**Background**
Builders of robot arms and humanoids want a finished joint that they bolt between two links, instead of buying motor, gear, brake and drive separately. We supply such units. This one is a hollow-shaft servo joint with a size 20 strain wave gear. Our customers mount it in their own machines and wire it in a chain.

**Goals**
- 50 N m rated, 102 N m peak and 182 N m momentary torque, at 119°/s.
- Carry 10 kg at 0.5 m and a tilting moment of 100 N m.
- Ratio 101:1, output turning the same way as the motor, to suit customers' motion software.
- Lost motion of 30 arcsec at most, and the output angle known at power-up without homing.
- Hold twice the rated load with power off.
- An open stop circuit must remove torque and hold the joint without software.
- A clear passage for an 11 mm cable bundle.

**Constraints**
- 48 V DC, 170 W at continuous load. Supply and bus come in and go on at the rear, and nothing may stand out of the rear face.
- Fixed link: centred on 90 mm, with twelve M3 places on an 84 mm circle. At least eight must stay free for the link's screws, and the link can be pocketed at the others. Nothing behind it may exceed 90 mm.
- Moving link: centred on 70 mm, sixteen M3 on a 62 mm circle.
- 100 mm long and 2.1 kg at most.
- Indoors, 0 to 40 °C, in any attitude. No grease may reach the brake or the electronics.
- 1,500 a year, at a making cost of about 650 dollars.
- The maker is a precision machining shop. Its finest gear hob is module 0.3, and its grinder makes only round and flat surfaces.

## Design

**What the joint has to carry**

1. *Load.* 10 kg at 0.5 m is 10 × 9.81 × 0.5 = 49 N m, so the rated 50 N m leaves 1 N m for the link's own weight. The 182 N m case sizes teeth, cup wall and screws, but not the motor.
2. *Rotor.* 119°/s at 101:1 is 2,000 rpm. With an assumed gear efficiency of 70% and 0.07 N m of seal and bearing drag, the rotor needs 50 / (101 × 0.7) + 0.07 = 0.78 N m, and 1.51 N m at peak.

**A motor around the cables**

3. *Frameless motor on the axis.* A housed motor beside the bore could be at most (90 − 13) / 2 = 38.5 mm across, with an air gap of perhaps 20 mm diameter. Torque per length grows with the square of that diameter, so it would need about seven times the stack of a 52 mm gap. That is some 95 mm, nearly all of the 100 mm allowed. I take a 78 × 14 mm stator with a 51 mm rotor, rated 0.82 N m at 7.5 A and 1.6 N m peak. Its back voltage at 2,000 rpm is about 0.82 / 7.5 × 209 = 23 V, well inside 48 V.
4. *Housing.* The stator is shrunk into an aluminium barrel, which carries its heat outward.

**Getting 101 from a gear 50 mm across**

5. *Hold the flexspline.* With 200 and 202 teeth, a held flexspline and a turning circular spline give 202 / 2 = 101, in the motor's direction. Taking the output from the flexspline would give 100, reversed.
6. *Hat, not cup.* A cup is clamped by its floor, inside 49 mm, where the front bearing wants to be. A hat is clamped by its brim, outside. The bearing and seal boss then reaches 11 mm into the hat. Moved behind a cup, it would bring the length to 99.3 mm before the floor and its screws are counted.
7. *Module 0.25.* The shop could hob a flexspline of module 0.3, but 202 such teeth need a 60.6 mm pitch circle, and the link's holes reach in to 58.5 mm. So the flexspline's teeth are broached, like the circular spline's internal ones, which no hob can reach.
8. *Flexspline.* 42CrMo4, forged and tempered to 38 HRC before cutting, so no later heat treatment distorts the teeth. The wall is 0.3 mm. At 182 N m its shear stress is 2 × 182,000 / (π × 49.36² × 0.3) = 159 MPa. Bending at the knee is estimated at 240 MPa, against 430 MPa endurance; this is to be tested.
9. *Mesh.* The cam pushes the teeth out by 0.25 mm. They enter 0.28 mm deep, with 0.05 mm left at the tips.
10. *Cam.* It is part of the hollow 42CrMo4 shaft. The grinder cannot follow an ellipse, so the cam is finish-milled to each measured pair of splines. No coupling lets it align itself, so the gear's pilots have only 0.01 mm of play.

**One bearing for the link**

11. *Crossed rollers.* Two ball bearings would need a second row and a second pair of ground raceways. One row of 40 rollers, 5 mm in diameter on a 70.5 mm circle, takes thrust, radial load and tilting in a groove 6.6 mm high. The rings are 100Cr6, hardened and ground.
12. *Screws.* At 3.7 kN each and friction 0.15, sixteen screws on the moving link hold 16 × 3,700 × 0.15 × 0.031 = 275 N m. The eight left for the fixed link hold 8 × 3,700 × 0.15 × 0.042 = 186 N m. This calls for class 12.9 screws, at 3,700 / 5.03 = 736 MPa. On the fixed link that is only 4 N m more than the momentary torque. Uneven tightening can use it up, and a link that slips can work loose and drop the arm. So two hardened pins, 3 mm thick, lock the link to the outer ring. Without any help from the screws each takes 182,000 / (2 × 42) = 2,170 N. That is 2,170 / 7.07 = 307 MPa in shear, about a third of what such a pin bears, and 2,170 / (3 × 5) = 145 MPa on the wall of its hole, which an aluminium link of 6061-T6, yielding at 276 MPa, bears too.

**Holding still without power**

13. *Brake on the rotor.* At the output, one lined face of 23.5 mm mean radius would need 100 / (0.4 × 0.0235) = 10.6 kN of spring force. On the rotor, six springs of 19 N give 114 × 0.4 × 0.0235 = 1.07 N m.
14. *Place.* The 7 mm high magnet body surrounds the rear bearing, which saves its own height. Two picked shims set the 0.2 mm air gap.

**Both angles on one board**

15. *Cable tube as messenger.* An encoder at the output face would need its own board and a lead past the grease. Instead the output flange continues as a tube with a 13 mm bore, which brings the angle to the rear. Two magnet rings lie in one plane over one reader board. The cost aim decides this.
16. *Drive.* A ring-shaped board carries the bridge, and its six transistors cool through a silicone pad into the aluminium cover. The stop lines disable the gate driver and cut the brake coil in hardware.
17. *Leads.* Motor, brake and thermistor leads run down two slots in housing and carrier to keyed plugs. A flat lead joins the boards. No internal lead crosses the moving joint.
18. *Grease.* Lip seals close the gap at the output bearing, the shaft and the tube. O-rings close both sides of the brim and of the circular spline.

**Making 1,500 a year**

- Housing, cover, gear plate, carrier: 6061, turned and milled. No casting tools are needed, and bearing seats are cut true to their pilots.
- Output flange, rotor hub, bearing nut, encoder hubs: 7075, turned, for strength in thin walls and fine threads.
- Flexspline: turned with a stiff wall, rough-broached, bore ground, teeth finished on that bore, wall ground last.
- Circular spline: turned from tempered tube, broached, ground.
- Brake body, armature, disc: mild steel. The body is turned; the other two are laser-cut, as are the stainless shims.
- Bought: motor, bearings, rollers, seals, magnet rings, springs for preload, connectors, screws.

**Assembly and service**

1. Press the fixed link's two pins into the outer ring. Nest the bearing rings, feed rollers and spacers through a hole in the outer ring, and pin its plug.
2. Add the greased flexspline and the gear plate with its bearing, nut and seal.
3. Insert the shaft with its flexible bearing from the front, then lower the circular spline over the oval teeth.
4. Fit the rotor from behind and bolt the gear to the housing, which already holds the stator.
5. Pick the shims; fit the disc, rear bearing, and carrier with brake. Gauge the armature's stroke.
6. Tighten the shaft nut and check the shaft within 0.02 mm of the circular spline's pilot.
7. Pass the tube through; add the output encoder ring, boards, plugs and cover.

The boards come out from the rear with the gear still sealed. The brake comes out there too, but only after the output flange is off and the shaft nut undone. The gear is greased once; how long that lasts is to be tested.

**Check against the brief**

- Rated and peak torque: to be tested. By calculation (0.82 − 0.07) × 101 × 0.7 = 53 N m, and 108 N m at peak, but these thin margins rest on the assumed efficiency, which cold grease lowers. Under 66% both are missed, and the motor needs a longer stack.
- Momentary 182 N m: to be tested. The wall carries it by calculation, at 159 MPa against a shear yield of over 500 MPa. The fixed link's eight screws hold only 186 N m, but its two pins carry the whole torque by calculation if the screws slip. Tooth skipping is open: the torque that causes it must be worked out, and the teeth or rim changed if it is under 182 N m.
- Speed, ratio, direction: met, 119°/s and 101:1.
- Payload: to be tested with the rated torque. The 10 kg alone takes 49 N m with the arm level. The 1 N m left carries a link of only 0.4 kg centred at 0.25 m; a heavier one costs payload. That would miss the brief, so the link's weight must be agreed with the buyer, or the motor made stronger.
- Tilting moment, 100 N m: to be tested.
- Lost motion: 0.002 mm at 25.5 mm radius is 16 arcsec; to be tested on each joint.
- Angle at power-up: met by the absolute output ring.
- Holding: not yet shown. 1.07 × 101 = 108 N m, without the gear's own friction, is only 8% over the 100 N m asked, at an assumed lining friction of 0.4. Below 0.37 the brake alone falls short and needs stronger springs. New, worn and soiled linings are to be tested.
- Stop circuit: provided in hardware, to be tested.
- Cable passage: met, 13 mm for the 11 mm bundle.
- 48 V: met, with 23 V back voltage and 100 V transistors. 170 W: missed by calculation, and still to be tested. The rotor alone takes 0.78 × 209 = 163 W at full load and speed, for which motor and bridge draw 163 / 0.9 = 181 W even at an assumed 90% efficiency, before brake coil and encoders. So I ask the buyer before release: may the supply give more, or may the joint turn slower under a continuous 50 N m?
- Rear connections: met for the joint itself; two supply and two bus sockets end inside the rear face. The machine's plugs stand out once they are fitted and need room behind it. Whether the buyer allows that is still open; if not, the cover must be deepened around them.
- Link interfaces: met for the moving link. The fixed link's centring and screw places are met too, with eight free. But the two pins stand 5 mm out of the outer ring, opposite each other on the 84 mm circle and midway between screw places, and the link needs a 3 mm hole for each. These holes go beyond the brief, so the buyer must agree to them before release. Four screw heads stand 3 mm high, so the link needs pockets there.
- Size: met, 90 mm by 88.3 mm, of 90 by 100 allowed.
- Mass: met by calculation, against 2.1 kg. The pieces add up to 1,868 g and the grease to 12 g, so 1,880 g is specified. The first joint must be weighed.
- Grease and temperature: to be tested in every attitude, at 0 and 40 °C.
- Cost: not costed; parts and machining must still be added up against the 650 dollars. The single reader board, the laser-cut brake parts and the absence of casting tools serve it.

Known trade-offs: cam and splines are a matched set, so none can be replaced alone. The cover has vents and open connector windows, so the joint is not dustproof.

design.py (build123d, millimetres) builds the pieces and their assembly, and ends with product, the parts list, where each made piece names the folder of its shop programs. Its other words: bodies: what moves as one, the first standing still; joins: how the copies of a body hold; joints: a tree, each at 0 in the pose drawn; after: joints that move first; stops: copies that meet at the end of a range; couples: gears, screws, belts and cables; springs: their two ends; cables: drawn only; order: each copy with the way it comes from, and how far; show: about six seconds of the product at work; part_of: the larger machine; yearly: how many are made in a year; spec: the ratings, loads, sizes and flows of such a product; drives: what moves each axis; tools: tool points with their payload. Part 1 of 2:

FILE: design.py
"""Hollow-shaft servo joint, size 20: strain wave gear 101:1, frameless motor, brake, two encoders and drive in one barrel."""
import math

from build123d import *


def polar(r, angle):
    return r * math.cos(math.radians(angle)), r * math.sin(math.radians(angle))


def beside(r, at, across, z):
    (x, y), (u, v) = polar(r, at), polar(across, at + 90)
    return x + u, y + v, z


def circle(d, count, first=0):
    """Evenly spaced places on a bolt circle."""
    return [polar(d / 2, first + 360 * k / count) for k in range(count)]


# ---------------------------------------------------------------- sizes
# A name that ends in _Z is a level above the rear face; one that ends in _AT is an angle about the axis.

# The stack, from the rear face to the output face
BARREL_D, BRIM_D, OUTPUT_D, BORE_D, MOUTH_R = 90, 89.5, 70, 13, 4
COVER_H, HOUSING_H, PLATE_H, BRIM_H, RING_H, NECK_H, SPLINE_H, FLANGE_H = 10.5, 42, 3.5, 3, 17, 1, 7.5, 3.8
HOUSING_Z = COVER_H
PLATE_Z = HOUSING_Z + HOUSING_H
BRIM_Z = PLATE_Z + PLATE_H
RING_Z = BRIM_Z + BRIM_H
FACE_Z = RING_Z + RING_H
SPLINE_Z = FACE_Z + NECK_H
FLANGE_Z = SPLINE_Z + SPLINE_H
TOP_Z = FLANGE_Z + FLANGE_H
EDGE, SEAM, LEAD = 0.4, 0.15, 0.3  # chamfers: outer edges, the cover's seam, lead-ins
# Clearances: the gear's pilots (H5/h4, paired by gauge), a small centring seat, the housing's pilots (H6/g5), a bonded seat, one that need not centre
PILOT, SLIP, FIT, BOND, LOOSE = 0.01, 0.02, 0.03, 0.05, 0.15
BEARING_FIT, CAM_PRESS, SHRINK, SEAL_PRESS = 0.01, 0.03, 0.09, 0.2  # k5 journals and H7 seats; interference of cam, stator and seals
SPIGOT_H = 1.5

# Threads, clearance holes and dowels
PITCH = {2: 0.4, 2.5: 0.45, 3: 0.5}
CLEAR = {2.5: 2.9, 3: 3.4}
DOWEL_D, DOWEL_SLIP_D, DOWEL_DRILL_D, DOWEL_L, DOWEL_DEPTH = 2, 2.03, 1.85, 6, 3.2

# Fixed face: 12 x 3.5 on 84, as on a size 20 hat gear
FIXED_PCD, BOLT_HOLE_D, HOUSING_THREAD = 84, 3.5, 8
FIXED_HOLES = circle(FIXED_PCD, 12)
HOUSING_SCREWS = circle(FIXED_PCD, 4)
LINK_DOWELS, LINK_DOWEL_D, LINK_DOWEL_L, LINK_DOWEL_DEPTH = circle(FIXED_PCD, 2, 135), 3, 12, 7  # they carry the momentary torque if the link's screws slip
NOTCH_AT, NOTCH_W, NOTCH_H, GEAR_THREAD = 15, 6.6, 2.2, 4.5
GEAR_SCREWS = circle(FIXED_PCD, 4, NOTCH_AT)
PLATE_DOWEL = [polar(FIXED_PCD / 2, 45)]

# Output face: 70 h7 pilot and 16 x M3 on 62, as on a size 20 hat gear
OUTPUT_AT, OUTPUT_PCD, OUTPUT_HOLE_D, OUTPUT_THREAD = 3.75, 62, 3.2, 6
OUTPUT_HOLES = circle(OUTPUT_PCD, 16, 360 / 32)
FLANGE_SCREWS, FLANGE_CBORE_D, FLANGE_CBORE_H = circle(OUTPUT_PCD, 4), 6, 2
SPLINE_SCREWS, CBORE_D, SPLINE_CBORE_H = circle(63, 4, 45), 5, 2.8
OUTPUT_DOWEL, OUTPUT_DOWEL_L, FLANGE_DOWEL_DEPTH = [polar(OUTPUT_PCD / 2, 22.5)], 12, 1.7
OUTPUT_PILOT_D, SPLINE_SPIGOT_H, FLANGE_PILOT_D, FLANGE_SPIGOT_H = 54, 2.5, 52, 1.4

# O-rings are squeezed by a quarter, in a step beside a long pilot or in a face groove clear of a short one
BRIM_CORD, CORD, GLAND_W, GLAND_H = 1, 0.8, 1.4, 0.75  # the gland's sizes are in cords
FACE_GROOVE_W, FACE_GROOVE_H, RING_O_RING_D = 1.2, CORD * GLAND_H, 77

# Strain wave gear
MODULE, FLEX_TEETH, SPLINE_TEETH, PRESSURE_ANGLE, SHIFT = 0.25, 200, 202, 20, 1.25
RATIO = SPLINE_TEETH / (SPLINE_TEETH - FLEX_TEETH)
WAVE = MODULE  # the cam pushes the flexspline out by this much
FLEX_ROOT_D = MODULE * (FLEX_TEETH + 2 * SHIFT - 2.5)
FLEX_TIP_D, SPLINE_TIP_D, SPLINE_ROOT_D, BACKLASH = 51, 50.94, 51.6, 0.002  # stub teeth, 0.28 in mesh: higher ones would strike tip on tip as they enter
TIP_RELIEF, TIP_RELIEF_H = 0.04, 0.1  # on each flank of the circular spline, so that the teeth enter under load too
CAM_D, CUP_D, WAVE_BEARING_H, WAVE_RING_T, WAVE_BALL_D, WAVE_BALLS = 35.56, 49.06, 7.24, 1.35, 4.76, 23  # size 20 flexible bearing
# Cam and splines are a matched set: the cam's long axis is finished to each measured pair, which sets the backlash.
CAM_LONG, CAM_SHORT = (CAM_D + CAM_PRESS) / 2 + WAVE, (CAM_D + CAM_PRESS) / 2 - WAVE  # the press fit takes up the bearing's radial play
CUP_WALL, DIAPHRAGM_T, KNEE_R, BRIM_BORE_D, BRIM_PILOT_D = 0.3, 0.3, 1, 72, 75  # the knee bends at 240 MPa, against 430 that it endures
DIAPHRAGM_Z = RING_Z + 1.6
CUP_END_Z = FLANGE_Z - 1.9
BAND_Z, BAND_TAPER = CUP_END_Z - 7.5, 1.5
CAM_Z = CUP_END_Z - 7.3
# The cup opens as a cone from its diaphragm. Beyond the ball row the teeth fall away by what it lifts more than WAVE; behind it their tips are eased.
BALL_ROW_Z = CAM_Z + WAVE_BEARING_H / 2
TOE_RELIEF, HEEL_RELIEF, HEEL_Z = WAVE * (CUP_END_Z - BALL_ROW_Z) / (BALL_ROW_Z - DIAPHRAGM_Z), 0.06, BAND_Z + 2

# Crossed roller bearing
SEAL_D, SEAL_H = 78, 5
SEAL_Z = FACE_Z - SEAL_H - 0.2
RING_BORE_D, RACE_D, RACE_Z, ROLLER_D, ROLLER_L, ROLLERS = 71, 70.5, RING_Z + 7, 5, 4.8, 40
PRELOAD = 0.002  # on each roller; the rollers' grade is picked to the ground raceways
RACE_HALF = (ROLLER_D - PRELOAD) / math.sqrt(2)
RACE_RELIEF_W, RACE_RELIEF_H, INNER_BORE_D, INNER_Z = 0.8, 0.2, 57, DIAPHRAGM_Z + 0.6
SPACER_D, SPACER_T, SPACER_WEB, SADDLE_R = 3.6, 1, 0.5, 2.55  # they leave 0.6 of play in the whole row
HALF_PITCH = math.pi / ROLLERS  # a spacer lies where the axes of two crossed rollers come nearest
SPACER_R, SPACER_TILT = RACE_D / 2 * math.cos(HALF_PITCH) / (1 + math.sin(HALF_PITCH) ** 2), math.degrees(math.atan(math.sin(HALF_PITCH)))
PLUG_AT, PLUG_D, PLUG_L, PLUG_PIN_L = 75, 7.5, 9.2, 12
PLUG_PIN = [polar(FIXED_PCD / 2, PLUG_AT)]

# Rotor bearings, 6806 and 6805, and the shaft seal
FRONT_BORE_D, FRONT_D, REAR_BORE_D, REAR_D, BEARING_H, BEARING_RING_T, BALL_D = 30, 42, 25, 37, 7, 1.8, 3.5
FRONT_JOURNAL_D, FRONT_SEAT_D, REAR_JOURNAL_D, REAR_SEAT_D = (d + BEARING_FIT for d in (FRONT_BORE_D, FRONT_D, REAR_BORE_D, REAR_D))
FRONT_Z, CARRIER_Z = BRIM_Z + 2, HOUSING_Z + 11
REAR_TOP_Z = CARRIER_Z + BEARING_H
SHOULDER_D, TRACK_D, TRACK_CONE_H, SHAFT_SEAL_H, SHAFT_SEAL_Z = 32, 35, 4, 4, FRONT_Z + BEARING_H + 2  # a 20 degree cone opens the lip
PLATE_BOSS_D, PLATE_LIP_D, PLATE_WEB_Z, PLATE_ROOM_D = 46.5, 39, DIAPHRAGM_Z - 1.1, 75
NUT_D, NUT_BORE_D, NUT_Z, NUT_ROOM_Z = 44, 35, FRONT_Z - 4, FRONT_Z + 0.3  # the ring nut stops on the bearing, short of the plate
NUT_RELIEF_D, NUT_SPANNER, SPANNER_D, SPANNER_DEPTH = NUT_D + 0.2, circle(39, 2), 2, 2.2
WAVE_SPRING_H, WAVE_SPRING_T, SPRING_WAVES = 1.2, 0.35, 4

# Frameless motor
STATOR_D, STATOR_BORE_D, STACK_H, SLOTS, STATOR_Z = 78, 52, 14, 18, PLATE_Z - 16
BACK_IRON, TOOTH_W, SHOE_T, COIL_T, END_TURN, STAR_RING_H = 3.7, 4.4, 1.2, 2.2, 2.6, 1
ROTOR_D, YOKE_D, HUB_D, ROTOR_H, POLES = 51, 46, 41, STACK_H + 1, 20
ROTOR_Z = STATOR_Z + (STACK_H - ROTOR_H) / 2
WINDING_Z = STATOR_Z - END_TURN - STAR_RING_H
WINDING_ROOM_D, RIB_D, RIB_H = 75, 66, 8

# Rotor shaft and hub
SHAFT_Z, SHAFT_BORE_D, SHAFT_ROOM_D, SHAFT_THREAD_D, FINE_PITCH = CARRIER_Z - 4, 21, 24, 24, 0.75
KEY_D, KEY_FLATS, KEY_Z, CAM_COLLAR_D = 26.5, 25.2, REAR_TOP_Z + 8, 38
NOSE_D, HUB_NECK_D, HUB_COLLAR_D = 28.4, 33, 44
INNER_TRACK_D, INNER_TRACK_Z, SHAFT_MOUTH_D, SHAFT_MOUTH_H = 25, SHAFT_SEAL_Z - 2.5, 26.2, 2
CAM_SPANNER, CAM_SPANNER_D, CAM_SPANNER_DEPTH = circle(30.8, 2), 2.5, 4  # a pin spanner holds the shaft here while its nut is tightened
RELIEF_W, RELIEF_H = 1.3, 0.55  # thread run-outs
SHAFT_RELIEF_Z, NUT_RELIEF_Z = CARRIER_Z - 0.5, NUT_ROOM_Z - RELIEF_W

# Cable tube, its seal, and the 6702 that carries its tail in the cover
TUBE_D, TUBE_THREAD_D, TUBE_END_Z, TUBE_SEAT_D, TUBE_COLLAR_D = 17, 16, 0.5, 18, 21
TUBE_SEAL_Z, TUBE_SEAL_H, TUBE_SHOULDER_Z, TUBE_THREAD_Z = SHAFT_SEAL_Z, 4, CARRIER_Z + 3, SHAFT_Z + 1.4
SEAL_CASE_T, SEAL_CASE_PRESS, TUBE_LIP_T = 0.3, 0.05, 0.6
TUBE_LIP_BORE_D, TUBE_LIP_D = TUBE_SEAT_D + 4 * SEAL_CASE_T, INNER_TRACK_D + SEAL_PRESS
TAIL_BORE_D, TAIL_D, TAIL_H, TAIL_RING_T, TAIL_BALL_D, TAIL_Z = 15, 21, 4, 0.9, 1.6, 1.1
TUBE_TAIL_D, TUBE_RELIEF_D, HUB_RELIEF_D = TAIL_BORE_D + BEARING_FIT, TUBE_THREAD_D - 2 * RELIEF_H, TUBE_THREAD_D + 0.2

# Brake
BRAKE_D, BRAKE_BORE_D, BRAKE_H, BRAKE_GAP, ARMATURE_T, LINING_T, DISC_T = 64, 41, 7, 0.2, 1.8, 1, 1.52
COIL_BORE_D, COIL_D, COIL_DEPTH, COIL_SLOT_W, COIL_SLOT_H = 45, 53, 5, 3.5, 3
DISC_D, LINING_BORE_D, DISC_SCREWS, DISC_THREAD = 52, 42, circle(34.6, 4, 45), 5.5
ARMATURE_D, ARMATURE_BORE_D, DISC_BORE_D = BRAKE_D + 1, BRAKE_BORE_D + 0.5, NOSE_D + 0.2
BRAKE_TOP_Z = CARRIER_Z + BRAKE_H
ARMATURE_Z = BRAKE_TOP_Z + BRAKE_GAP
LINING_Z = ARMATURE_Z + ARMATURE_T
DISC_Z = LINING_Z + LINING_T
SHIM_D, SHIM_T, SHIMS, SHIM_Z = 40.5, 0.38, 2, DISC_Z + DISC_T  # each 0.3, 0.38 or 0.46, picked to set the gap within 0.04
HUB_SEAT_Z = SHIM_Z + SHIMS * SHIM_T
BRAKE_LEAD_AT, BRAKE_PCD = 49, 58.5
BRAKE_SPRINGS, BRAKE_SCREWS, BRAKE_THREAD = circle(BRAKE_PCD, 6, BRAKE_LEAD_AT + 30), circle(BRAKE_PCD, 3, BRAKE_LEAD_AT + 60), 5.5
SPRING_D, SPRING_WIRE, SPRING_COILS, SPRING_FREE, SPRING_POCKET_D, SPRING_POCKET_H = 3.6, 0.6, 5, 7.65, 3.8, 5.5
SPRING_FITTED = SPRING_POCKET_H + BRAKE_GAP
SLEEVE_D, SLEEVE_BORE_D, SLEEVE_H, GUIDE_D = 3.54, 2.1, 2.3, 3.6
GAUGE_D, GAUGE_HOLES = 1.6, [polar(29.6, BRAKE_LEAD_AT + turn) for turn in (120, 240)]  # a dial gauge reads the armature's stroke through carrier and body

# Bearing carrier and encoders
CARRIER_D = STATOR_D - 0.05  # it slides 11 deep into the housing; half of its offset reaches the cam
CARRIER_T, CARRIER_HUB_D, CARRIER_ROOM_D, CARRIER_LIP_D, CARRIER_LIP_Z = 4.5, 62.4, 46.5, 31, CARRIER_Z - 2.3
CARRIER_SCREWS, CARRIER_DOWEL, CARRIER_DOWEL_DEPTH, RIB_DOWEL_DEPTH = circle(72, 4, 12), [polar(36, 225)], DOWEL_DEPTH - 1, DOWEL_DEPTH + 1
MOTOR_RING_D, MOTOR_RING_BORE_D, OUTPUT_RING_D, OUTPUT_RING_BORE_D, MAGNET_T = 43.5, 30, 28.8, 16.6, 1.2
# A reader lies midway between its ring's master track and the nonius track inside it: iC-MU200 (2 mm poles, tracks 4 apart), iC-MU (1.28, 3.6)
POLE_PAIRS = 32
MOTOR_READER_R, OUTPUT_READER_R = (POLE_PAIRS * pole / math.pi - apart / 2 for pole, apart in ((2, 4), (1.28, 3.6)))
MAGNET_Z, HUB_LIP_H, HUB_SLOT_W = CARRIER_Z - 5.5, 0.8, 1.6
MOTOR_HUB_D, RIM_SLOTS, RIM_SLOT_W, RIM_SLOT_R = 45.7, 4, 2.4, 21.3
READER_D, READER_T, READER_TOP_Z, READER_SCREWS, READER_THREAD = 56, 1, MAGNET_Z - MAGNET_T - 1.3, circle(50.6, 4), 4.6
READER_Z, CARRIER_END_Z, READER_HOLE_D, READER_BORE_D = READER_TOP_Z - READER_T, READER_TOP_Z - 0.8, 2.2, 15.8

# Drive board and the leads' ways
DRIVE_D, DRIVE_T, BOARD_BORE_D, DRIVE_HOLE_D, STANDOFF_H, STANDOFFS = 75, 1.6, 17, 2.7, 8, circle(68, 4)
DRIVE_Z = CARRIER_Z - CARRIER_T - STANDOFF_H - DRIVE_T
SENSOR_LEAD_AT, ENCODER_LEAD_AT = 67, -45
WAYS_AT = [122, (BRAKE_LEAD_AT + SENSOR_LEAD_AT) / 2]
WAY_W, WAY_CORNER, WAY_R, WAY_INNER_R, WAY_OUTER_R = 16, 2.2, 35, 31.5, 37.5
SUPPLY_SOCKETS, XT30, XT30_PITCH, XT30_PIN_D, XT30_HOLE_D = [(16, 2), (22.4, 2)], (5.2, 10.2, 7.2), 5, 1.6, 1.8  # in and on; XT30UPB-M
BUS_SOCKETS, BUS_POLES, GH_PITCH = [(-1.5, 16.4), (-1.5, 24.4)], 6, 1.25
LINK_AT, LINK_D, LINK_L, LINK_R, LINK_Z = -18, 8, 11.5, 25.8, DRIVE_Z - 1  # the link capacitor lies in a notch of the board, on a bead of silicone that is not drawn
LINK_PITCH, LINK_PIN_R, LINK_WIRE, LINK_HOLE_D = 3.6, LINK_R - 2.5, 0.5, 0.6
LINK_PINS = [beside(LINK_PIN_R, LINK_AT, side * LINK_PITCH / 2, 0)[:2] for side in (1, -1)]  # plus, minus
SUPPLY_PINS = [(x, y + side * XT30_PITCH / 2) for x, y in SUPPLY_SOCKETS for side in (-1, 1)]  # minus, plus
BRIDGE_X, BRIDGE_Y, FET_W, FET_L, FET_H = (-26, -19.5, -13), (-2.2, -11.6), 5.15, 5.9, 1
FETS = [(x, y) for y in BRIDGE_Y for x in BRIDGE_X]
LAMP = (7, -13)

# Side-entry sockets: width, depth, height, and how far the plug stands out
MR30, GH2, SH2, SH8 = (12.6, 9.1, 5.2, 4.5), (5.75, 4.05, 4.25, 2.5), (4, 4.25, 2.9, 2), (10, 4.25, 2.9, 2)
SOCKET_WALL, PLUG_GRIP = 0.5, 0.04
# The middle of each mouth, and the way it faces
MOTOR_SOCKET, MOTOR_PIN_PITCH, MOTOR_PIN_BACK, MOTOR_PIN_HOLE_D = (-18.5, 17.25, 90), 3.5, 13.25, 1.9
BRAKE_SOCKET = (*polar(28, BRAKE_LEAD_AT), BRAKE_LEAD_AT)
SENSOR_SOCKET = (*polar(28, SENSOR_LEAD_AT), SENSOR_LEAD_AT)
ENCODER_SOCKET = (*polar(27.5, ENCODER_LEAD_AT), ENCODER_LEAD_AT)
READER_SOCKET = (*polar(26, ENCODER_LEAD_AT), ENCODER_LEAD_AT)
MOTOR_PINS = [(MOTOR_SOCKET[0] + k * MOTOR_PIN_PITCH, MOTOR_SOCKET[1] - MOTOR_PIN_BACK) for k in (-1, 0, 1)]
MOTOR_PEGS = [(MOTOR_SOCKET[0] + side * 6.5, MOTOR_SOCKET[1] - 3.25) for side in (-1, 1)]

# Rear cover
FLOOR_T, COVER_ROOM_D, COVER_LUG_D, COVER_LUG_W, COVER_CORNER, COVER_BORE_D = 1.8, 85, 76, 15, 3, 17
BOSS_D, BOSS_LIP_D, BOSS_CORNER = 24, 19.4, 2.1
COVER_AT, COVER_PCD, COVER_CBORE_H, COVER_THREAD = 45, 83, 3.5, 6
COVER_SCREWS, COVER_DOWEL = circle(COVER_PCD, 4, COVER_AT), [polar(COVER_PCD / 2, COVER_AT + 187)]
PAD_W, PAD_L, PAD_T, PAD_SQUEEZE, PAD_RIM, PAD_SEAT, PAD_CORNER = 18, 15, 1.5, 0.4, 1, 0.4, 2
PAD = (BRIDGE_X[1], sum(BRIDGE_Y) / 2)
PAD_Z = DRIVE_Z - FET_H - PAD_T + PAD_SQUEEZE
WINDOWS = [((a[0] + b[0]) / 2, (a[1] + b[1]) / 2, *size) for (a, b), size in ((SUPPLY_SOCKETS, (13, 12.2)), (BUS_SOCKETS, (13, 15.5)))]
WINDOW_CORNER, LAMP_HOLE_D = 2, 2
VENTS, VENT_W, VENT_L = [(3 * k, -22) for k in range(-2, 3)], 1.6, 10


# ---------------------------------------------------------------- turned outlines
# Corners are (diameter, level), with a chamfer's size as a third number, or a radius as a negative one.

def gland(d, z, cord, way):
    """From a pilot bore d out to the face z, by way of an O-ring's step; way: 1 if that face looks up."""
    floor = z - way * cord * GLAND_H
    return [(d, floor, 0.2), (d + 2 * cord * GLAND_W, floor), (d + 2 * cord * GLAND_W, z)]


def raceway(d, way):
    """A 90 degree raceway in the face d, going up, with a relief at its root; way: 1 if it is cut outward."""
    root, half = RACE_D + 2 * way * RACE_HALF, RACE_RELIEF_W / 2
    mouth, relief, neck = abs(root - d) / 2, root + 2 * way * RACE_RELIEF_H, root - 2 * way * half
    return [(d, RACE_Z - mouth), (neck, RACE_Z - half), (relief, RACE_Z - half), (relief, RACE_Z + half), (neck, RACE_Z + half), (d, RACE_Z + mouth)]


FLANGE = [
    (BORE_D, TUBE_END_Z, 0.2), (TUBE_TAIL_D, TUBE_END_Z, LEAD), (TUBE_TAIL_D, TUBE_THREAD_Z - RELIEF_H), (TUBE_THREAD_D, TUBE_THREAD_Z),
    (TUBE_THREAD_D, TUBE_SHOULDER_Z - RELIEF_W), (TUBE_RELIEF_D, TUBE_SHOULDER_Z - RELIEF_W), (TUBE_RELIEF_D, TUBE_SHOULDER_Z), (TUBE_D, TUBE_SHOULDER_Z),
    (TUBE_D, TUBE_SEAL_Z - 2), (TUBE_SEAT_D, TUBE_SEAL_Z - 0.5), (TUBE_SEAT_D, TUBE_SEAL_Z + TUBE_SEAL_H), (TUBE_COLLAR_D, TUBE_SEAL_Z + TUBE_SEAL_H, LEAD),
    (TUBE_COLLAR_D, FLANGE_Z - FLANGE_SPIGOT_H, -1), (FLANGE_PILOT_D - PILOT, FLANGE_Z - FLANGE_SPIGOT_H, 0.15), (FLANGE_PILOT_D - PILOT, FLANGE_Z),
    (OUTPUT_D, FLANGE_Z, EDGE), (OUTPUT_D, TOP_Z, EDGE), (BORE_D, TOP_Z, -MOUTH_R)]

CIRCULAR_SPLINE = [
    (SPLINE_TIP_D, SPLINE_Z - SPLINE_SPIGOT_H), (OUTPUT_PILOT_D - PILOT, SPLINE_Z - SPLINE_SPIGOT_H, 0.2), (OUTPUT_PILOT_D - PILOT, SPLINE_Z), (OUTPUT_D, SPLINE_Z, EDGE),
    (OUTPUT_D, FLANGE_Z, EDGE), (FLANGE_PILOT_D, FLANGE_Z, 0.15), (FLANGE_PILOT_D, FLANGE_Z - SPIGOT_H), (SPLINE_TIP_D, FLANGE_Z - SPIGOT_H)]

FLEXSPLINE = [
    *gland(BRIM_BORE_D, BRIM_Z, BRIM_CORD, -1), (BRIM_D, BRIM_Z, EDGE), (BRIM_D, RING_Z, EDGE), (BRIM_PILOT_D - PILOT, RING_Z), (BRIM_PILOT_D - PILOT, DIAPHRAGM_Z, 0.15),
    (CUP_D + 2 * CUP_WALL, DIAPHRAGM_Z, -KNEE_R), (CUP_D + 2 * CUP_WALL, BAND_Z - BAND_TAPER), (FLEX_TIP_D - 2 * HEEL_RELIEF, BAND_Z), (FLEX_TIP_D, HEEL_Z),
    (FLEX_TIP_D, BALL_ROW_Z), (FLEX_TIP_D - 2 * TOE_RELIEF, CUP_END_Z, LEAD), (CUP_D, CUP_END_Z, 0.1),
    (CUP_D, DIAPHRAGM_Z - DIAPHRAGM_T, -KNEE_R - CUP_WALL), (BRIM_BORE_D, DIAPHRAGM_Z - DIAPHRAGM_T, -KNEE_R)]

OUTER_RING = [
    (BRIM_PILOT_D, RING_Z, 0.2), (BARREL_D, RING_Z, EDGE), (BARREL_D, FACE_Z, EDGE), (SEAL_D, FACE_Z, LEAD), (SEAL_D, SEAL_Z, -0.5), (RING_BORE_D, SEAL_Z),
    *raceway(RING_BORE_D, 1)[::-1], (RING_BORE_D, DIAPHRAGM_Z + LEAD), (BRIM_PILOT_D, DIAPHRAGM_Z + LEAD)]

INNER_RING = [
    (INNER_BORE_D, INNER_Z, LEAD), (OUTPUT_D, INNER_Z, LEAD), *raceway(OUTPUT_D, -1), (OUTPUT_D, SPLINE_Z, LEAD),
    *gland(OUTPUT_PILOT_D, SPLINE_Z, CORD, 1)[::-1], (OUTPUT_PILOT_D, SPLINE_Z - 3), (INNER_BORE_D, SPLINE_Z - 4.5)]

ROLLER_PLUG = [(0, 0), (PLUG_D - SLIP, 0), (PLUG_D - SLIP, PLUG_L, LEAD), (0, PLUG_L)]

GEAR_PLATE = [
    (FRONT_SEAT_D, NUT_ROOM_Z, LEAD), (NUT_RELIEF_D, NUT_ROOM_Z), (NUT_RELIEF_D, NUT_RELIEF_Z), (NUT_D, NUT_RELIEF_Z), (NUT_D, NUT_Z, 0.1), (PLATE_ROOM_D, NUT_Z), (PLATE_ROOM_D, PLATE_Z - SPIGOT_H),
    (STATOR_D - FIT, PLATE_Z - SPIGOT_H, LEAD), (STATOR_D - FIT, PLATE_Z), (BARREL_D, PLATE_Z, SEAM), (BARREL_D, BRIM_Z, SEAM), (BRIM_BORE_D - PILOT, BRIM_Z),
    (BRIM_BORE_D - PILOT, PLATE_WEB_Z, 1), (PLATE_BOSS_D, PLATE_WEB_Z), (PLATE_BOSS_D, SHAFT_SEAL_Z + SHAFT_SEAL_H + LEAD, LEAD), (FRONT_D, SHAFT_SEAL_Z + SHAFT_SEAL_H + LEAD, LEAD),
    (FRONT_D, SHAFT_SEAL_Z), (PLATE_LIP_D, SHAFT_SEAL_Z), (PLATE_LIP_D, FRONT_Z + BEARING_H), (FRONT_SEAT_D, FRONT_Z + BEARING_H)]

BEARING_NUT = [(NUT_BORE_D, NUT_Z, LEAD), (NUT_D, NUT_Z, RELIEF_H), (NUT_D, FRONT_Z, RELIEF_H), (PLATE_LIP_D, FRONT_Z), (PLATE_LIP_D, FRONT_Z - 0.5), (NUT_BORE_D, FRONT_Z - 0.5)]

ROTOR_SHAFT = [
    (SHAFT_BORE_D, SHAFT_Z, 0.2), (SHAFT_THREAD_D, SHAFT_Z, RELIEF_H), (SHAFT_THREAD_D, SHAFT_RELIEF_Z), (SHAFT_THREAD_D - 2 * RELIEF_H, SHAFT_RELIEF_Z),
    (SHAFT_THREAD_D - 2 * RELIEF_H, SHAFT_RELIEF_Z + RELIEF_W), (REAR_JOURNAL_D, SHAFT_RELIEF_Z + RELIEF_W, LEAD), (REAR_JOURNAL_D, REAR_TOP_Z + 0.5), (KEY_D - BOND, REAR_TOP_Z + 0.5, LEAD),
    (KEY_D - BOND, KEY_Z), (FRONT_BORE_D - BOND, KEY_Z, LEAD), (FRONT_BORE_D - BOND, FRONT_Z - 0.5), (FRONT_JOURNAL_D, FRONT_Z), (FRONT_JOURNAL_D, FRONT_Z + BEARING_H),
    (SHOULDER_D, FRONT_Z + BEARING_H), (TRACK_D, FRONT_Z + BEARING_H + TRACK_CONE_H), (TRACK_D, CAM_Z - 1.5), (CAM_COLLAR_D, CAM_Z - 1.5, LEAD), (CAM_COLLAR_D, CAM_Z),
    (CAM_D + 3 * WAVE, CAM_Z), (CAM_D + 3 * WAVE, CUP_END_Z, 0.6), (SHAFT_MOUTH_D, CUP_END_Z), (INNER_TRACK_D, CUP_END_Z - SHAFT_MOUTH_H), (INNER_TRACK_D, INNER_TRACK_Z),
    (SHAFT_ROOM_D, INNER_TRACK_Z - 0.5), (SHAFT_ROOM_D, KEY_Z + 3), (SHAFT_BORE_D, KEY_Z + 1.5)]

ROTOR_HUB = [
    (KEY_FLATS - 1, REAR_TOP_Z), (NOSE_D - FIT, REAR_TOP_Z, 0.2), (NOSE_D - FIT, HUB_SEAT_Z), (HUB_D - BOND, HUB_SEAT_Z, LEAD), (HUB_D - BOND, ROTOR_Z + ROTOR_H),
    (HUB_COLLAR_D, ROTOR_Z + ROTOR_H), (HUB_COLLAR_D, ROTOR_Z + ROTOR_H + 1), (HUB_NECK_D, ROTOR_Z + ROTOR_H + 1), (HUB_NECK_D, FRONT_Z, 0.2), (FRONT_BORE_D, FRONT_Z, LEAD),
    (FRONT_BORE_D, KEY_Z - 0.5), (KEY_FLATS - 1, KEY_Z - 0.5)]

HOUSING = [
    (STATOR_D, HOUSING_Z, LEAD), (BARREL_D, HOUSING_Z, SEAM), (BARREL_D, PLATE_Z, LEAD), (STATOR_D, PLATE_Z, LEAD), (STATOR_D, STATOR_Z + STACK_H + 0.5),
    (STATOR_D - SHRINK, STATOR_Z + STACK_H), (STATOR_D - SHRINK, STATOR_Z), (WINDING_ROOM_D, STATOR_Z),
    (WINDING_ROOM_D, CARRIER_Z + RIB_H), (RIB_D, CARRIER_Z + RIB_H, LEAD), (RIB_D, CARRIER_Z, LEAD), (STATOR_D, CARRIER_Z)]

CARRIER = [
    (READER_D + 0.2, CARRIER_END_Z, 0.2), (CARRIER_HUB_D, CARRIER_END_Z, LEAD), (CARRIER_HUB_D, CARRIER_Z - CARRIER_T), (CARRIER_D, CARRIER_Z - CARRIER_T, LEAD),
    (CARRIER_D, CARRIER_Z, 0.5), (BRAKE_BORE_D - LOOSE, CARRIER_Z), (BRAKE_BORE_D - LOOSE, BRAKE_TOP_Z - LEAD, LEAD), (REAR_SEAT_D, BRAKE_TOP_Z - LEAD, LEAD),
    (REAR_SEAT_D, CARRIER_Z - WAVE_SPRING_H), (CARRIER_LIP_D, CARRIER_Z - WAVE_SPRING_H), (CARRIER_LIP_D, CARRIER_LIP_Z), (CARRIER_ROOM_D, CARRIER_LIP_Z),
    (CARRIER_ROOM_D, READER_TOP_Z), (READER_D + 0.2, READER_TOP_Z)]

BRAKE_BODY = [(BRAKE_BORE_D, CARRIER_Z, LEAD), (BRAKE_D, CARRIER_Z, LEAD), (BRAKE_D, BRAKE_TOP_Z, 0.2), (BRAKE_BORE_D, BRAKE_TOP_Z, 0.2)]

GUIDE_SLEEVE = [(SLEEVE_BORE_D, 0), (SLEEVE_D, 0), (SLEEVE_D, SLEEVE_H, 0.1), (SLEEVE_BORE_D, SLEEVE_H)]

MOTOR_ENCODER_HUB = [
    (MOTOR_RING_BORE_D, MAGNET_Z), (MOTOR_RING_D + BOND, MAGNET_Z), (MOTOR_RING_D + BOND, MAGNET_Z - HUB_LIP_H, 0.2), (MOTOR_HUB_D, MAGNET_Z - HUB_LIP_H),
    (MOTOR_HUB_D, CARRIER_LIP_Z - 0.6, LEAD), (NOSE_D, CARRIER_LIP_Z - 0.6), (NOSE_D, CARRIER_Z, 0.2), (SHAFT_THREAD_D, CARRIER_Z), (SHAFT_THREAD_D, SHAFT_Z), (MOTOR_RING_BORE_D, SHAFT_Z)]

OUTPUT_ENCODER_HUB = [
    (TUBE_TAIL_D + SLIP, MAGNET_Z - HUB_LIP_H), (OUTPUT_RING_BORE_D - BOND, MAGNET_Z - HUB_LIP_H, 0.1), (OUTPUT_RING_BORE_D - BOND, MAGNET_Z), (OUTPUT_RING_D, MAGNET_Z),
    (OUTPUT_RING_D, SHAFT_Z - 0.5), (SHAFT_BORE_D - 1, SHAFT_Z - 0.5), (SHAFT_BORE_D - 1, TUBE_SHOULDER_Z, LEAD), (TUBE_THREAD_D, TUBE_SHOULDER_Z), (TUBE_THREAD_D, TUBE_THREAD_Z),
    (HUB_RELIEF_D, TUBE_THREAD_Z), (HUB_RELIEF_D, TUBE_THREAD_Z - RELIEF_W), (TUBE_TAIL_D + SLIP, TUBE_THREAD_Z - RELIEF_W, LEAD)]

COVER = [
    (COVER_BORE_D, 0, EDGE), (BARREL_D, 0, EDGE), (BARREL_D, COVER_H, SEAM), (STATOR_D - FIT, COVER_H), (STATOR_D - FIT, COVER_H + SPIGOT_H, LEAD),
    (COVER_LUG_D, COVER_H + SPIGOT_H), (COVER_LUG_D, PAD_Z + PAD_SEAT), (BOSS_D + 4 * PAD_SEAT, PAD_Z + PAD_SEAT), (BOSS_D, PAD_Z), (TAIL_D - BEARING_FIT, PAD_Z, 0.2),
    (TAIL_D - BEARING_FIT, TAIL_Z), (BOSS_LIP_D, TAIL_Z), (BOSS_LIP_D, TAIL_Z - LEAD), (COVER_BORE_D, TAIL_Z - LEAD)]


# ---------------------------------------------------------------- features that the pieces share

UP = (Align.CENTER, Align.CENTER, Align.MIN)


def section(outline, zero=0):
    """The half section of a turned piece whose origin lies at the level zero."""
    with BuildSketch() as half:
        Polygon(*[(d / 2, z - zero) for d, z, *_ in outline], align=None)
        for d, z, size in (corner for corner in outline if len(corner) == 3):
            vertex = half.vertices().sort_by_distance((d / 2, z - zero))[0]
            chamfer(vertex, size) if size > 0 else fillet(vertex, -size)
    return Plane.XZ * half.sketch


def annulus(outer, inner):
    with BuildSketch() as ring:
        Circle(outer / 2)
        Circle(inner / 2, mode=Mode.SUBTRACT)
    return ring.sketch


def bore(places, d, z, depth):
    """Holes from the face z: downward, or upward if the depth is negative."""
    with Locations([(x, y, min(z, z - depth)) for x, y in places]):
        Cylinder(d / 2, abs(depth), align=UP, mode=Mode.SUBTRACT)


def tapped(places, size, z, depth):
    """Blind threads, drilled two pitches deeper."""
    bore(places, size, z, depth)
    bore(places, size - PITCH[size], z, depth + math.copysign(2 * PITCH[size], depth))


def reamed(places, d, z, depth):
    """Blind dowel holes, drilled half a millimetre deeper."""
    bore(places, d, z, depth)
    bore(places, DOWEL_DRILL_D, z, depth + math.copysign(0.5, depth))


def face_groove(o_ring_d):
    return annulus(o_ring_d + CORD + FACE_GROOVE_W, o_ring_d + CORD - FACE_GROOVE_W)


def tooth_width(d):
    """Thickness of a flexspline tooth on the diameter d."""
    involute = lambda a: math.tan(a) - a
    angle = math.radians(PRESSURE_ANGLE)
    there = math.acos(MODULE * FLEX_TEETH * math.cos(angle) / d)
    return d * ((math.pi / 2 + 2 * SHIFT * math.tan(angle)) / FLEX_TEETH + involute(angle) - involute(there))


def toothed(count, inner, outer, width, between=()):
    """The corners of a ring of teeth between two diameters; width gives a tooth's thickness at each, and at any between them."""
    flanks = [(d, side) for side in (-1, 1) for d in [inner, *between, outer][::-side]]
    return [polar(d / 2, 360 * k / count + side * math.degrees(width(d) / d)) for k in range(count) for d, side in flanks]


def flex_teeth(fall=0):
    """The flexspline's teeth, drawn past their tips; fall sinks them toward the axis."""
    return toothed(FLEX_TEETH, FLEX_ROOT_D - 2 * fall, FLEX_TIP_D + MODULE - 2 * fall, lambda d: tooth_width(d + 2 * fall))


def spline_bore():
    """Each gap of the circular spline is a flexspline tooth, pushed out by the cam; the tip relief widens its mouth."""
    width = lambda d: tooth_width(d - 2 * WAVE) + BACKLASH + (2 * TIP_RELIEF if d == SPLINE_TIP_D else 0)
    return toothed(SPLINE_TEETH, SPLINE_TIP_D, SPLINE_ROOT_D, width, [SPLINE_TIP_D + 2 * TIP_RELIEF_H])


def keyed(d, flats):
    with BuildSketch() as key:
        Circle(d / 2)
        Rectangle(2 * d, flats, mode=Mode.INTERSECT)
    return key.sketch


def spanner_slots(d):
    """Four slots across a hub's lip, which a tube spanner reaches inside the magnet ring."""
    with BuildSketch() as slots:
        Rectangle(d, HUB_SLOT_W)
        Rectangle(HUB_SLOT_W, d)
    return slots.sketch


def ways(inner, outer, angles=WAYS_AT):
    """Slots for the leads, between two radii."""
    with BuildSketch() as slots:
        with Locations([Location(polar((inner + outer) / 2, at), at) for at in angles]):
            RectangleRounded(outer - inner, WAY_W, WAY_CORNER)
    return slots.sketch


def housing_ways():
    with BuildSketch() as slots:
        add(ways(RIB_D / 2 - 8, WAY_OUTER_R + 8))
        Circle(WAY_OUTER_R, mode=Mode.INTERSECT)
        fillet([v for v in slots.vertices() if math.hypot(v.X, v.Y) > WAY_R], WAY_CORNER)
    return slots.sketch


def pad_outline(margin=0):
    with BuildSketch() as outline:
        RectangleRounded(PAD_W + 2 * margin, PAD_L + 2 * margin, PAD_CORNER + margin)
    return outline.sketch


def cover_pocket():
    """The room in the cover: four lugs stand into it, the tail bearing's boss, and the block that cools the transistors."""
    with BuildSketch() as island:
        add(Pos(*PAD) * pad_outline(PAD_RIM + 0.2))
        Rectangle(-PAD[0], 2 * (PAD[1] + PAD_RIM + 0.2) + PAD_L, align=(Align.MAX, Align.CENTER))
        Circle(BOSS_D / 2)
        fillet([v for v in island.vertices() if math.hypot(v.X, v.Y) < BOSS_D / 2 + 0.01 and v.X < 0], BOSS_CORNER)
    with BuildSketch() as pocket:
        Circle(COVER_ROOM_D / 2)
        with PolarLocations(COVER_PCD / 2, len(COVER_SCREWS), COVER_AT):
            Rectangle(COVER_LUG_W, COVER_LUG_W, mode=Mode.SUBTRACT)
        Circle(COVER_LUG_D / 2)
        fillet([v for v in pocket.vertices() if math.hypot(v.X, v.Y) > COVER_PCD / 2], COVER_CORNER)
        add(island.sketch, mode=Mode.SUBTRACT)
    return pocket.sketch


def cover_windows():
    with BuildSketch() as windows:
        for x, y, w, h in WINDOWS:
            with Locations((x, y)):
                RectangleRounded(w, h, WINDOW_CORNER)
    return windows.sketch


def drive_outline():
    with BuildSketch() as outline:
        add(annulus(DRIVE_D, BOARD_BORE_D))
        add(ways(WAY_INNER_R, DRIVE_D, WAYS_AT + [ENCODER_LEAD_AT]), mode=Mode.SUBTRACT)
        with PolarLocations(LINK_R - 0.8 + LINK_L, 1, LINK_AT):
            RectangleRounded(2 * LINK_L, LINK_D + 0.6, 1, mode=Mode.SUBTRACT)
    return outline.sketch


# ---------------------------------------------------------------- gear

def make_output_flange():
    """The output face, in one piece with the tube that leads cables through and takes the output angle to the rear."""
    with BuildPart() as flange:
        revolve(section(FLANGE, FLANGE_Z))
        bore(OUTPUT_HOLES, OUTPUT_HOLE_D, FLANGE_H, FLANGE_H)
        bore(FLANGE_SCREWS, CLEAR[3], FLANGE_H, FLANGE_H)
        bore(FLANGE_SCREWS, FLANGE_CBORE_D, FLANGE_H, FLANGE_CBORE_H)
        reamed(OUTPUT_DOWEL, DOWEL_SLIP_D, 0, -FLANGE_DOWEL_DEPTH)
    return flange.part


def make_circular_spline():
    with BuildPart() as spline:
        revolve(section(CIRCULAR_SPLINE, SPLINE_Z))
        bore(OUTPUT_HOLES, BOLT_HOLE_D, SPLINE_H, SPLINE_H)
        bore(FLANGE_SCREWS, BOLT_HOLE_D, SPLINE_H, SPLINE_H)
        bore(SPLINE_SCREWS, CLEAR[2.5], SPLINE_H, SPLINE_H)
        bore(SPLINE_SCREWS, CBORE_D, SPLINE_H, SPLINE_CBORE_H)
        bore(OUTPUT_DOWEL, DOWEL_D, SPLINE_H, SPLINE_H)
        extrude(Pos(0, 0, SPLINE_H) * face_groove(OUTPUT_PILOT_D), -FACE_GROOVE_H, mode=Mode.SUBTRACT)
        with BuildSketch():
            Polygon(*spline_bore(), align=None)
        extrude(amount=SPLINE_H, both=True, mode=Mode.SUBTRACT)
    return spline.part


def make_flexspline():
    """The hat, round as it is made. On the cam its rim goes oval by WAVE, and its teeth enter the circular spline's on two sides."""
    # The shop has no hob under module 0.3, so short ring broaches cut the teeth from the open end, in the hardened steel, and finish them on the ground bore
    with BuildPart() as gap:
        with BuildSketch(Plane.XY.offset(BALL_ROW_Z - BRIM_Z)) as across:
            Polygon(*flex_teeth()[2:6], align=None)
        extrude(across.sketch, BALL_ROW_Z - BAND_Z + BAND_TAPER, dir=(0, 0, -1))
        extrude(across.sketch, CUP_END_Z - BALL_ROW_Z + LEAD, dir=(*polar(-TOE_RELIEF, 180 / FLEX_TEETH), CUP_END_Z - BALL_ROW_Z))
    with BuildPart() as hat:
        revolve(section(FLEXSPLINE, BRIM_Z))
        bore(FIXED_HOLES, BOLT_HOLE_D, BRIM_H, BRIM_H)
        bore(GEAR_SCREWS, BOLT_HOLE_D, BRIM_H, BRIM_H)
        with PolarLocations(0, FLEX_TEETH):
            add(gap.part, mode=Mode.SUBTRACT)
    return hat.part


def make_outer_ring():
    with BuildPart() as ring:
        revolve(section(OUTER_RING, RING_Z))
        bore(FIXED_HOLES, BOLT_HOLE_D, RING_H, RING_H)
        tapped(GEAR_SCREWS, 3, 0, -GEAR_THREAD)
        bore(PLUG_PIN, DOWEL_D, 0, -PLUG_PIN_L - 1)
        bore(PLUG_PIN, DOWEL_DRILL_D, 0, -RING_H)  # to drive the pin out
        bore(LINK_DOWELS, LINK_DOWEL_D, RING_H, LINK_DOWEL_DEPTH + 0.5)
        extrude(face_groove(RING_O_RING_D), FACE_GROOVE_H, mode=Mode.SUBTRACT)
        with BuildSketch(Plane((0, 0, RACE_Z - RING_Z), z_dir=(*polar(1, PLUG_AT), 0))):
            Circle(PLUG_D / 2)
        extrude(amount=BARREL_D, mode=Mode.SUBTRACT)
    return ring.part


def make_inner_ring():
    top = SPLINE_Z - INNER_Z
    with BuildPart() as ring:
        revolve(section(INNER_RING, INNER_Z))
        tapped(OUTPUT_HOLES + FLANGE_SCREWS, 3, top, OUTPUT_THREAD)
        tapped(SPLINE_SCREWS, 2.5, top, OUTPUT_THREAD)
        reamed(OUTPUT_DOWEL, DOWEL_SLIP_D, top, DOWEL_DEPTH)
    return ring.part


def make_roller_plug():
    """Shuts the hole by which the rollers go in. Its stretch of the raceway is ground pinned in its own ring, with which it stays"""
    with BuildPart() as plug:
        revolve(section(ROLLER_PLUG))
        with BuildSketch(Plane((0, 0, -RING_BORE_D / 2), x_dir=(0, 0, 1), z_dir=(-1, 0, 0))):
            Polygon(*[(d / 2, z - RACE_Z) for d, z in raceway(RING_BORE_D - 1, 1)], align=None)
        revolve(axis=Axis((0, 0, -RING_BORE_D / 2), (0, 1, 0)), mode=Mode.SUBTRACT)
        with Locations((0, 0, (FIXED_PCD - RING_BORE_D) / 2)):
            Cylinder(DOWEL_D / 2, PLUG_D, rotation=(90, 0, 0), mode=Mode.SUBTRACT)
    return plug.part


def make_gear_plate():
    """Closes the gear from behind, and carries the rotor's front bearing and seal."""
    with BuildPart() as plate:
        revolve(section(GEAR_PLATE, PLATE_Z))
        bore(FIXED_HOLES + GEAR_SCREWS, BOLT_HOLE_D, PLATE_H, PLATE_H)
        bore(PLATE_DOWEL, DOWEL_D, PLATE_H, PLATE_H)
        with BuildSketch(Plane.XY.offset(NOTCH_H)):
            with PolarLocations(BARREL_D / 2, len(GEAR_SCREWS), NOTCH_AT):
                SlotCenterToCenter(BARREL_D - FIXED_PCD, NOTCH_W)
        extrude(amount=-NOTCH_H - SPIGOT_H, mode=Mode.SUBTRACT)
    return plate.part


def make_bearing_nut():
    """Clamps the front bearing's outer ring, so that the cam's thrust cannot shift the rotor"""
    with BuildPart() as nut:
        revolve(section(BEARING_NUT, NUT_Z))
        bore(NUT_SPANNER, SPANNER_D, 0, -SPANNER_DEPTH)
    return nut.part


def make_rotor_shaft():
    """The hollow shaft with the wave generator's cam. The shop's grinder has no cam axis, so the ellipse is finish-milled"""
    with BuildPart() as shaft:
        revolve(section(ROTOR_SHAFT, SHAFT_Z))
        with BuildSketch(Plane.XY.offset(CAM_Z - SHAFT_Z)):
            Circle(CAM_COLLAR_D / 2)
            Ellipse(CAM_LONG, CAM_SHORT, mode=Mode.SUBTRACT)
        extrude(amount=CUP_END_Z - CAM_Z, mode=Mode.SUBTRACT)
        with BuildSketch():
            Circle(KEY_D)
            Rectangle(2 * KEY_D, KEY_FLATS - BOND, mode=Mode.SUBTRACT)
        extrude(amount=KEY_Z - SHAFT_Z, mode=Mode.SUBTRACT)
        bore(CAM_SPANNER, CAM_SPANNER_D, CUP_END_Z - SHAFT_Z, CAM_SPANNER_DEPTH)
    return shaft.part


# ---------------------------------------------------------------- motor, brake and housings

def make_rotor_hub():
    """Carries the rotor and the friction disc, and spaces the two bearings."""
    with BuildPart() as hub:
        revolve(section(ROTOR_HUB, REAR_TOP_Z))
        extrude(keyed(KEY_D, KEY_FLATS), KEY_Z - REAR_TOP_Z, mode=Mode.SUBTRACT)
        tapped(DISC_SCREWS, 2.5, HUB_SEAT_Z - REAR_TOP_Z, -DISC_THREAD)
    return hub.part

def make_motor_housing():
    rib = CARRIER_Z - HOUSING_Z
    with BuildPart() as housing:
        revolve(section(HOUSING, HOUSING_Z))
        tapped(FIXED_HOLES, 3, HOUSING_H, HOUSING_THREAD)
        reamed(PLATE_DOWEL, DOWEL_SLIP_D, HOUSING_H, DOWEL_DEPTH)
        tapped(COVER_SCREWS, 2.5, 0, -COVER_THREAD)
        reamed(COVER_DOWEL, DOWEL_D, 0, -DOWEL_DEPTH)
        bore(CARRIER_SCREWS, 2.5, rib, -RIB_H)
        reamed(CARRIER_DOWEL, DOWEL_D, rib, -RIB_DOWEL_DEPTH)
        extrude(Pos(0, 0, rib) * housing_ways(), RIB_H, mode=Mode.SUBTRACT)
    return housing.part


def make_bearing_carrier():
    """Rear bearing and brake on its front; reader board and standoffs on its back."""
    with BuildPart() as carrier:
        revolve(section(CARRIER, CARRIER_Z))
        bore(CARRIER_SCREWS, CLEAR[2.5], 0, CARRIER_T)
        reamed(CARRIER_DOWEL, DOWEL_SLIP_D, 0, CARRIER_DOWEL_DEPTH)
        bore(STANDOFFS, 2.5, 0, CARRIER_T)
        tapped(BRAKE_SCREWS, 2, 0, BRAKE_THREAD)
        tapped(READER_SCREWS, 2, READER_TOP_Z - CARRIER_Z, -READER_THREAD)
        bore(GAUGE_HOLES, GAUGE_D, 0, CARRIER_Z - CARRIER_END_Z)
        extrude(ways(WAY_INNER_R, STATOR_D), -CARRIER_T, mode=Mode.SUBTRACT)
    return carrier.part


def make_brake_body():
    with BuildPart() as body:
        revolve(section(BRAKE_BODY, CARRIER_Z))
        extrude(Pos(0, 0, BRAKE_H) * annulus(COIL_D, COIL_BORE_D), -COIL_DEPTH, mode=Mode.SUBTRACT)
        with BuildSketch(Plane.XY.offset(BRAKE_H)):
            with PolarLocations(BRAKE_PCD / 2, 1, BRAKE_LEAD_AT):
                Rectangle(BRAKE_PCD - (COIL_D + COIL_BORE_D) / 2, COIL_SLOT_W)
        extrude(amount=-COIL_SLOT_H, mode=Mode.SUBTRACT)
        bore(BRAKE_SPRINGS, SPRING_POCKET_D, BRAKE_H, SPRING_POCKET_H)
        bore(BRAKE_SCREWS + GAUGE_HOLES, SLEEVE_BORE_D, BRAKE_H, BRAKE_H)
    return body.part


def make_armature():
    with BuildPart() as armature:
        extrude(annulus(ARMATURE_D, ARMATURE_BORE_D), ARMATURE_T)
        bore(BRAKE_SCREWS, GUIDE_D, ARMATURE_T, ARMATURE_T)
    return armature.part


def make_guide_sleeve():
    with BuildPart() as sleeve:
        revolve(section(GUIDE_SLEEVE))
    return sleeve.part


def make_brake_spring():
    with BuildPart() as spring:
        extrude(annulus(SPRING_D, SPRING_D - 2 * SPRING_WIRE), SPRING_FITTED)
    return spring.part


def make_friction_disc():
    with BuildPart() as disc:
        extrude(annulus(DISC_D, DISC_BORE_D), DISC_T)
        bore(DISC_SCREWS, CLEAR[2.5], DISC_T, DISC_T)
    return disc.part


def make_brake_shim():
    with BuildPart() as shim:
        extrude(annulus(SHIM_D, DISC_BORE_D), SHIM_T)
        bore(DISC_SCREWS, CLEAR[2.5], SHIM_T, SHIM_T)
    return shim.part


def make_brake_lining():
    with BuildPart() as lining:
        extrude(annulus(DISC_D, LINING_BORE_D), LINING_T)
    return lining.part


def make_motor_encoder_hub():
    """Also the nut that clamps rear bearing, rotor hub and front bearing against the shaft's shoulder; a tube spanner takes its rim."""
    with BuildPart() as hub:
        revolve(section(MOTOR_ENCODER_HUB, MAGNET_Z))
        with BuildSketch():
            with PolarLocations(RIM_SLOT_R + RIM_SLOT_W, RIM_SLOTS):
                SlotCenterToCenter(RIM_SLOT_W, RIM_SLOT_W)
        extrude(amount=CARRIER_Z - MAGNET_Z, both=True, mode=Mode.SUBTRACT)
    return hub.part


def make_output_encoder_hub():
    """Centred by its plain bore on the tube's tail; the thread only draws it home."""
    with BuildPart() as hub:
        revolve(section(OUTPUT_ENCODER_HUB, MAGNET_Z))
        extrude(spanner_slots(OUTPUT_RING_D), -HUB_LIP_H, mode=Mode.SUBTRACT)
    return hub.part


def make_encoder_board():
    with BuildPart() as board:
        extrude(annulus(READER_D, READER_BORE_D), READER_T)
        bore(READER_SCREWS, READER_HOLE_D, READER_T, READER_T)
    return board.part


def make_drive_board():
    with BuildPart() as board:
        extrude(drive_outline(), DRIVE_T)
        bore(STANDOFFS, DRIVE_HOLE_D, DRIVE_T, DRIVE_T)
        bore(SUPPLY_PINS, XT30_HOLE_D, DRIVE_T, DRIVE_T)
        bore(LINK_PINS, LINK_HOLE_D, DRIVE_T, DRIVE_T)
        bore(MOTOR_PINS, MOTOR_PIN_HOLE_D, DRIVE_T, DRIVE_T)
        bore(MOTOR_PEGS, 1, DRIVE_T, DRIVE_T)
    return board.part


def make_thermal_pad():
    with BuildPart() as pad:
        extrude(pad_outline(), PAD_T)
    return pad.part


def make_rear_cover():
    with BuildPart() as cover:
        revolve(section(COVER))
        extrude(Pos(0, 0, FLOOR_T) * cover_pocket(), COVER_H + SPIGOT_H, mode=Mode.SUBTRACT)
        extrude(Pos(*PAD, PAD_Z) * pad_outline(0.2), PAD_SEAT, mode=Mode.SUBTRACT)
        extrude(cover_windows(), FLOOR_T, mode=Mode.SUBTRACT)
        with BuildSketch():
            with Locations(VENTS):
                SlotOverall(VENT_L, VENT_W, rotation=90)
        extrude(amount=FLOOR_T, mode=Mode.SUBTRACT)
        bore([LAMP], LAMP_HOLE_D, 0, -FLOOR_T)
        bore(COVER_SCREWS, CLEAR[2.5], 0, -COVER_H)
        bore(COVER_SCREWS, CBORE_D, 0, -COVER_CBORE_H)
        reamed(COVER_DOWEL, DOWEL_SLIP_D, COVER_H, DOWEL_DEPTH)
    return cover.part


# ---------------------------------------------------------------- bought parts

def make_turned(outline):
    with BuildPart() as part:
        revolve(section(outline))
    return part.part


def make_ring(outer, inner, height, edge=0):
    """A plain ring: a bearing's ring, a magnet ring, a potted coil."""
    corners = [(inner, 0), (outer, 0), (outer, height), (inner, height)]
    return make_turned([(*corner, edge) for corner in corners] if edge else corners)


def make_pin(d, length, edge):
    return make_turned([(0, 0), (d, 0, edge), (d, length, edge), (0, length)])


def make_o_ring(inner, cord):
    with BuildPart() as ring:
        Torus((inner + cord) / 2, cord / 2)
    return ring.part


def make_lip_seal(shaft, seat, h):
    """Its back faces up; rim and lip are drawn a little into seat and track."""
    back, rim = shaft + 1.6, seat + SEAL_PRESS
    return make_turned([(seat - 2, 0), (rim, 0, LEAD), (rim, h, 0.2), (seat - 1.6, h), (seat - 1.6, h - 0.3), (seat - 2.6, h - 0.3), (seat - 2.6, h),
                        (back, h), (back, h - 1.5), (shaft - SEAL_PRESS, 1), (shaft + 1, 0.3), (back + 1.6, 1.6), (back + 1.6, h - 1.2), (seat - 2, h - 1.2)])


def make_tube_seal():
    """The thin outside lip, which faces the gear, is drawn a tenth into the shaft's ground bore."""
    root, lip, h, low, high = TUBE_LIP_BORE_D, TUBE_LIP_D, TUBE_SEAL_H, SEAL_CASE_T, SEAL_CASE_T + TUBE_LIP_T
    return make_turned([(root, low), (lip - 1.6, low), (lip, h - 0.8), (lip - 0.4, h - 0.5), (lip - 2, high), (root, high)])


def make_tube_seal_case():
    """Two nested steel shells that clamp the lip's root. They are pressed on the aluminium tube, and grip it harder as it warms."""
    seat, root, rim, low, high = TUBE_SEAT_D - SEAL_CASE_PRESS, TUBE_LIP_BORE_D, TUBE_LIP_D - 2.6, SEAL_CASE_T, SEAL_CASE_T + TUBE_LIP_T
    return make_turned([(seat, 0, 0.2), (rim, 0), (rim, low), (root, low), (root, high), (rim, high), (rim, high + SEAL_CASE_T), (root, high + SEAL_CASE_T),
                        (root, TUBE_SEAL_H), (seat, TUBE_SEAL_H, 0.2)])


def make_screw(kind, d, length):
    """ISO 4762 cap, ISO 7380 button and ISO 7045 pan head screws."""
    head, high, key = {"cap": {2.5: (4.5, 2.5, 2), 3: (5.5, 3, 2.5)}, "button": {2.5: (4.7, 1.4, 1.5), 3: (5.7, 1.65, 2)},
                       "pan": {2: (4, 1.6, 2), 2.5: (5, 2.1, 2.6)}}[kind][d]
    crown = {"cap": [(d, 0), (head, 0), (head, high, high / 10)],
             "button": [(d, 0), (head, 0), (head, 0.15 * high), (0.91 * head, 0.42 * high), (0.7 * head, 0.8 * high), (0.48 * head, high)],
             "pan": [(d, 0), (head, 0), (head, 0.45 * high), (0.6 * head, high)]}[kind]
    with BuildPart() as screw:
        revolve(section([(0, -length), (d, -length, 0.12 * d), *crown, (0, high)]))
        with BuildSketch(Plane.XY.offset(high)):
            if kind == "pan":
                Rectangle(key, key / 4)
                Rectangle(key / 4, key)
            else:
                RegularPolygon(key / 2, 6, major_radius=False)
        extrude(amount=-max(0.55 * high, 0.7), mode=Mode.SUBTRACT)
    return screw.part


def make_standoff():
    """Hexagon 4, M2.5 stud above and M2.5 thread below."""
    with BuildPart() as post:
        with BuildSketch():
            RegularPolygon(2, 6, major_radius=False)
        extrude(amount=-STANDOFF_H)
        Cylinder(2.5 / 2, 4, align=UP)
        bore([(0, 0)], 2.5, -STANDOFF_H, -6)
    return post.part


def make_roller_spacer():
    """A saddle on each side, one across the other."""
    with BuildPart() as spacer:
        Cylinder(SPACER_D / 2, SPACER_T)
        for side, turn in ((1, (90, 0, 0)), (-1, (0, 90, 0))):
            with Locations((0, 0, side * (SADDLE_R + SPACER_WEB / 2))):
                Cylinder(SADDLE_R, ROLLER_D, rotation=turn, mode=Mode.SUBTRACT)
    return spacer.part
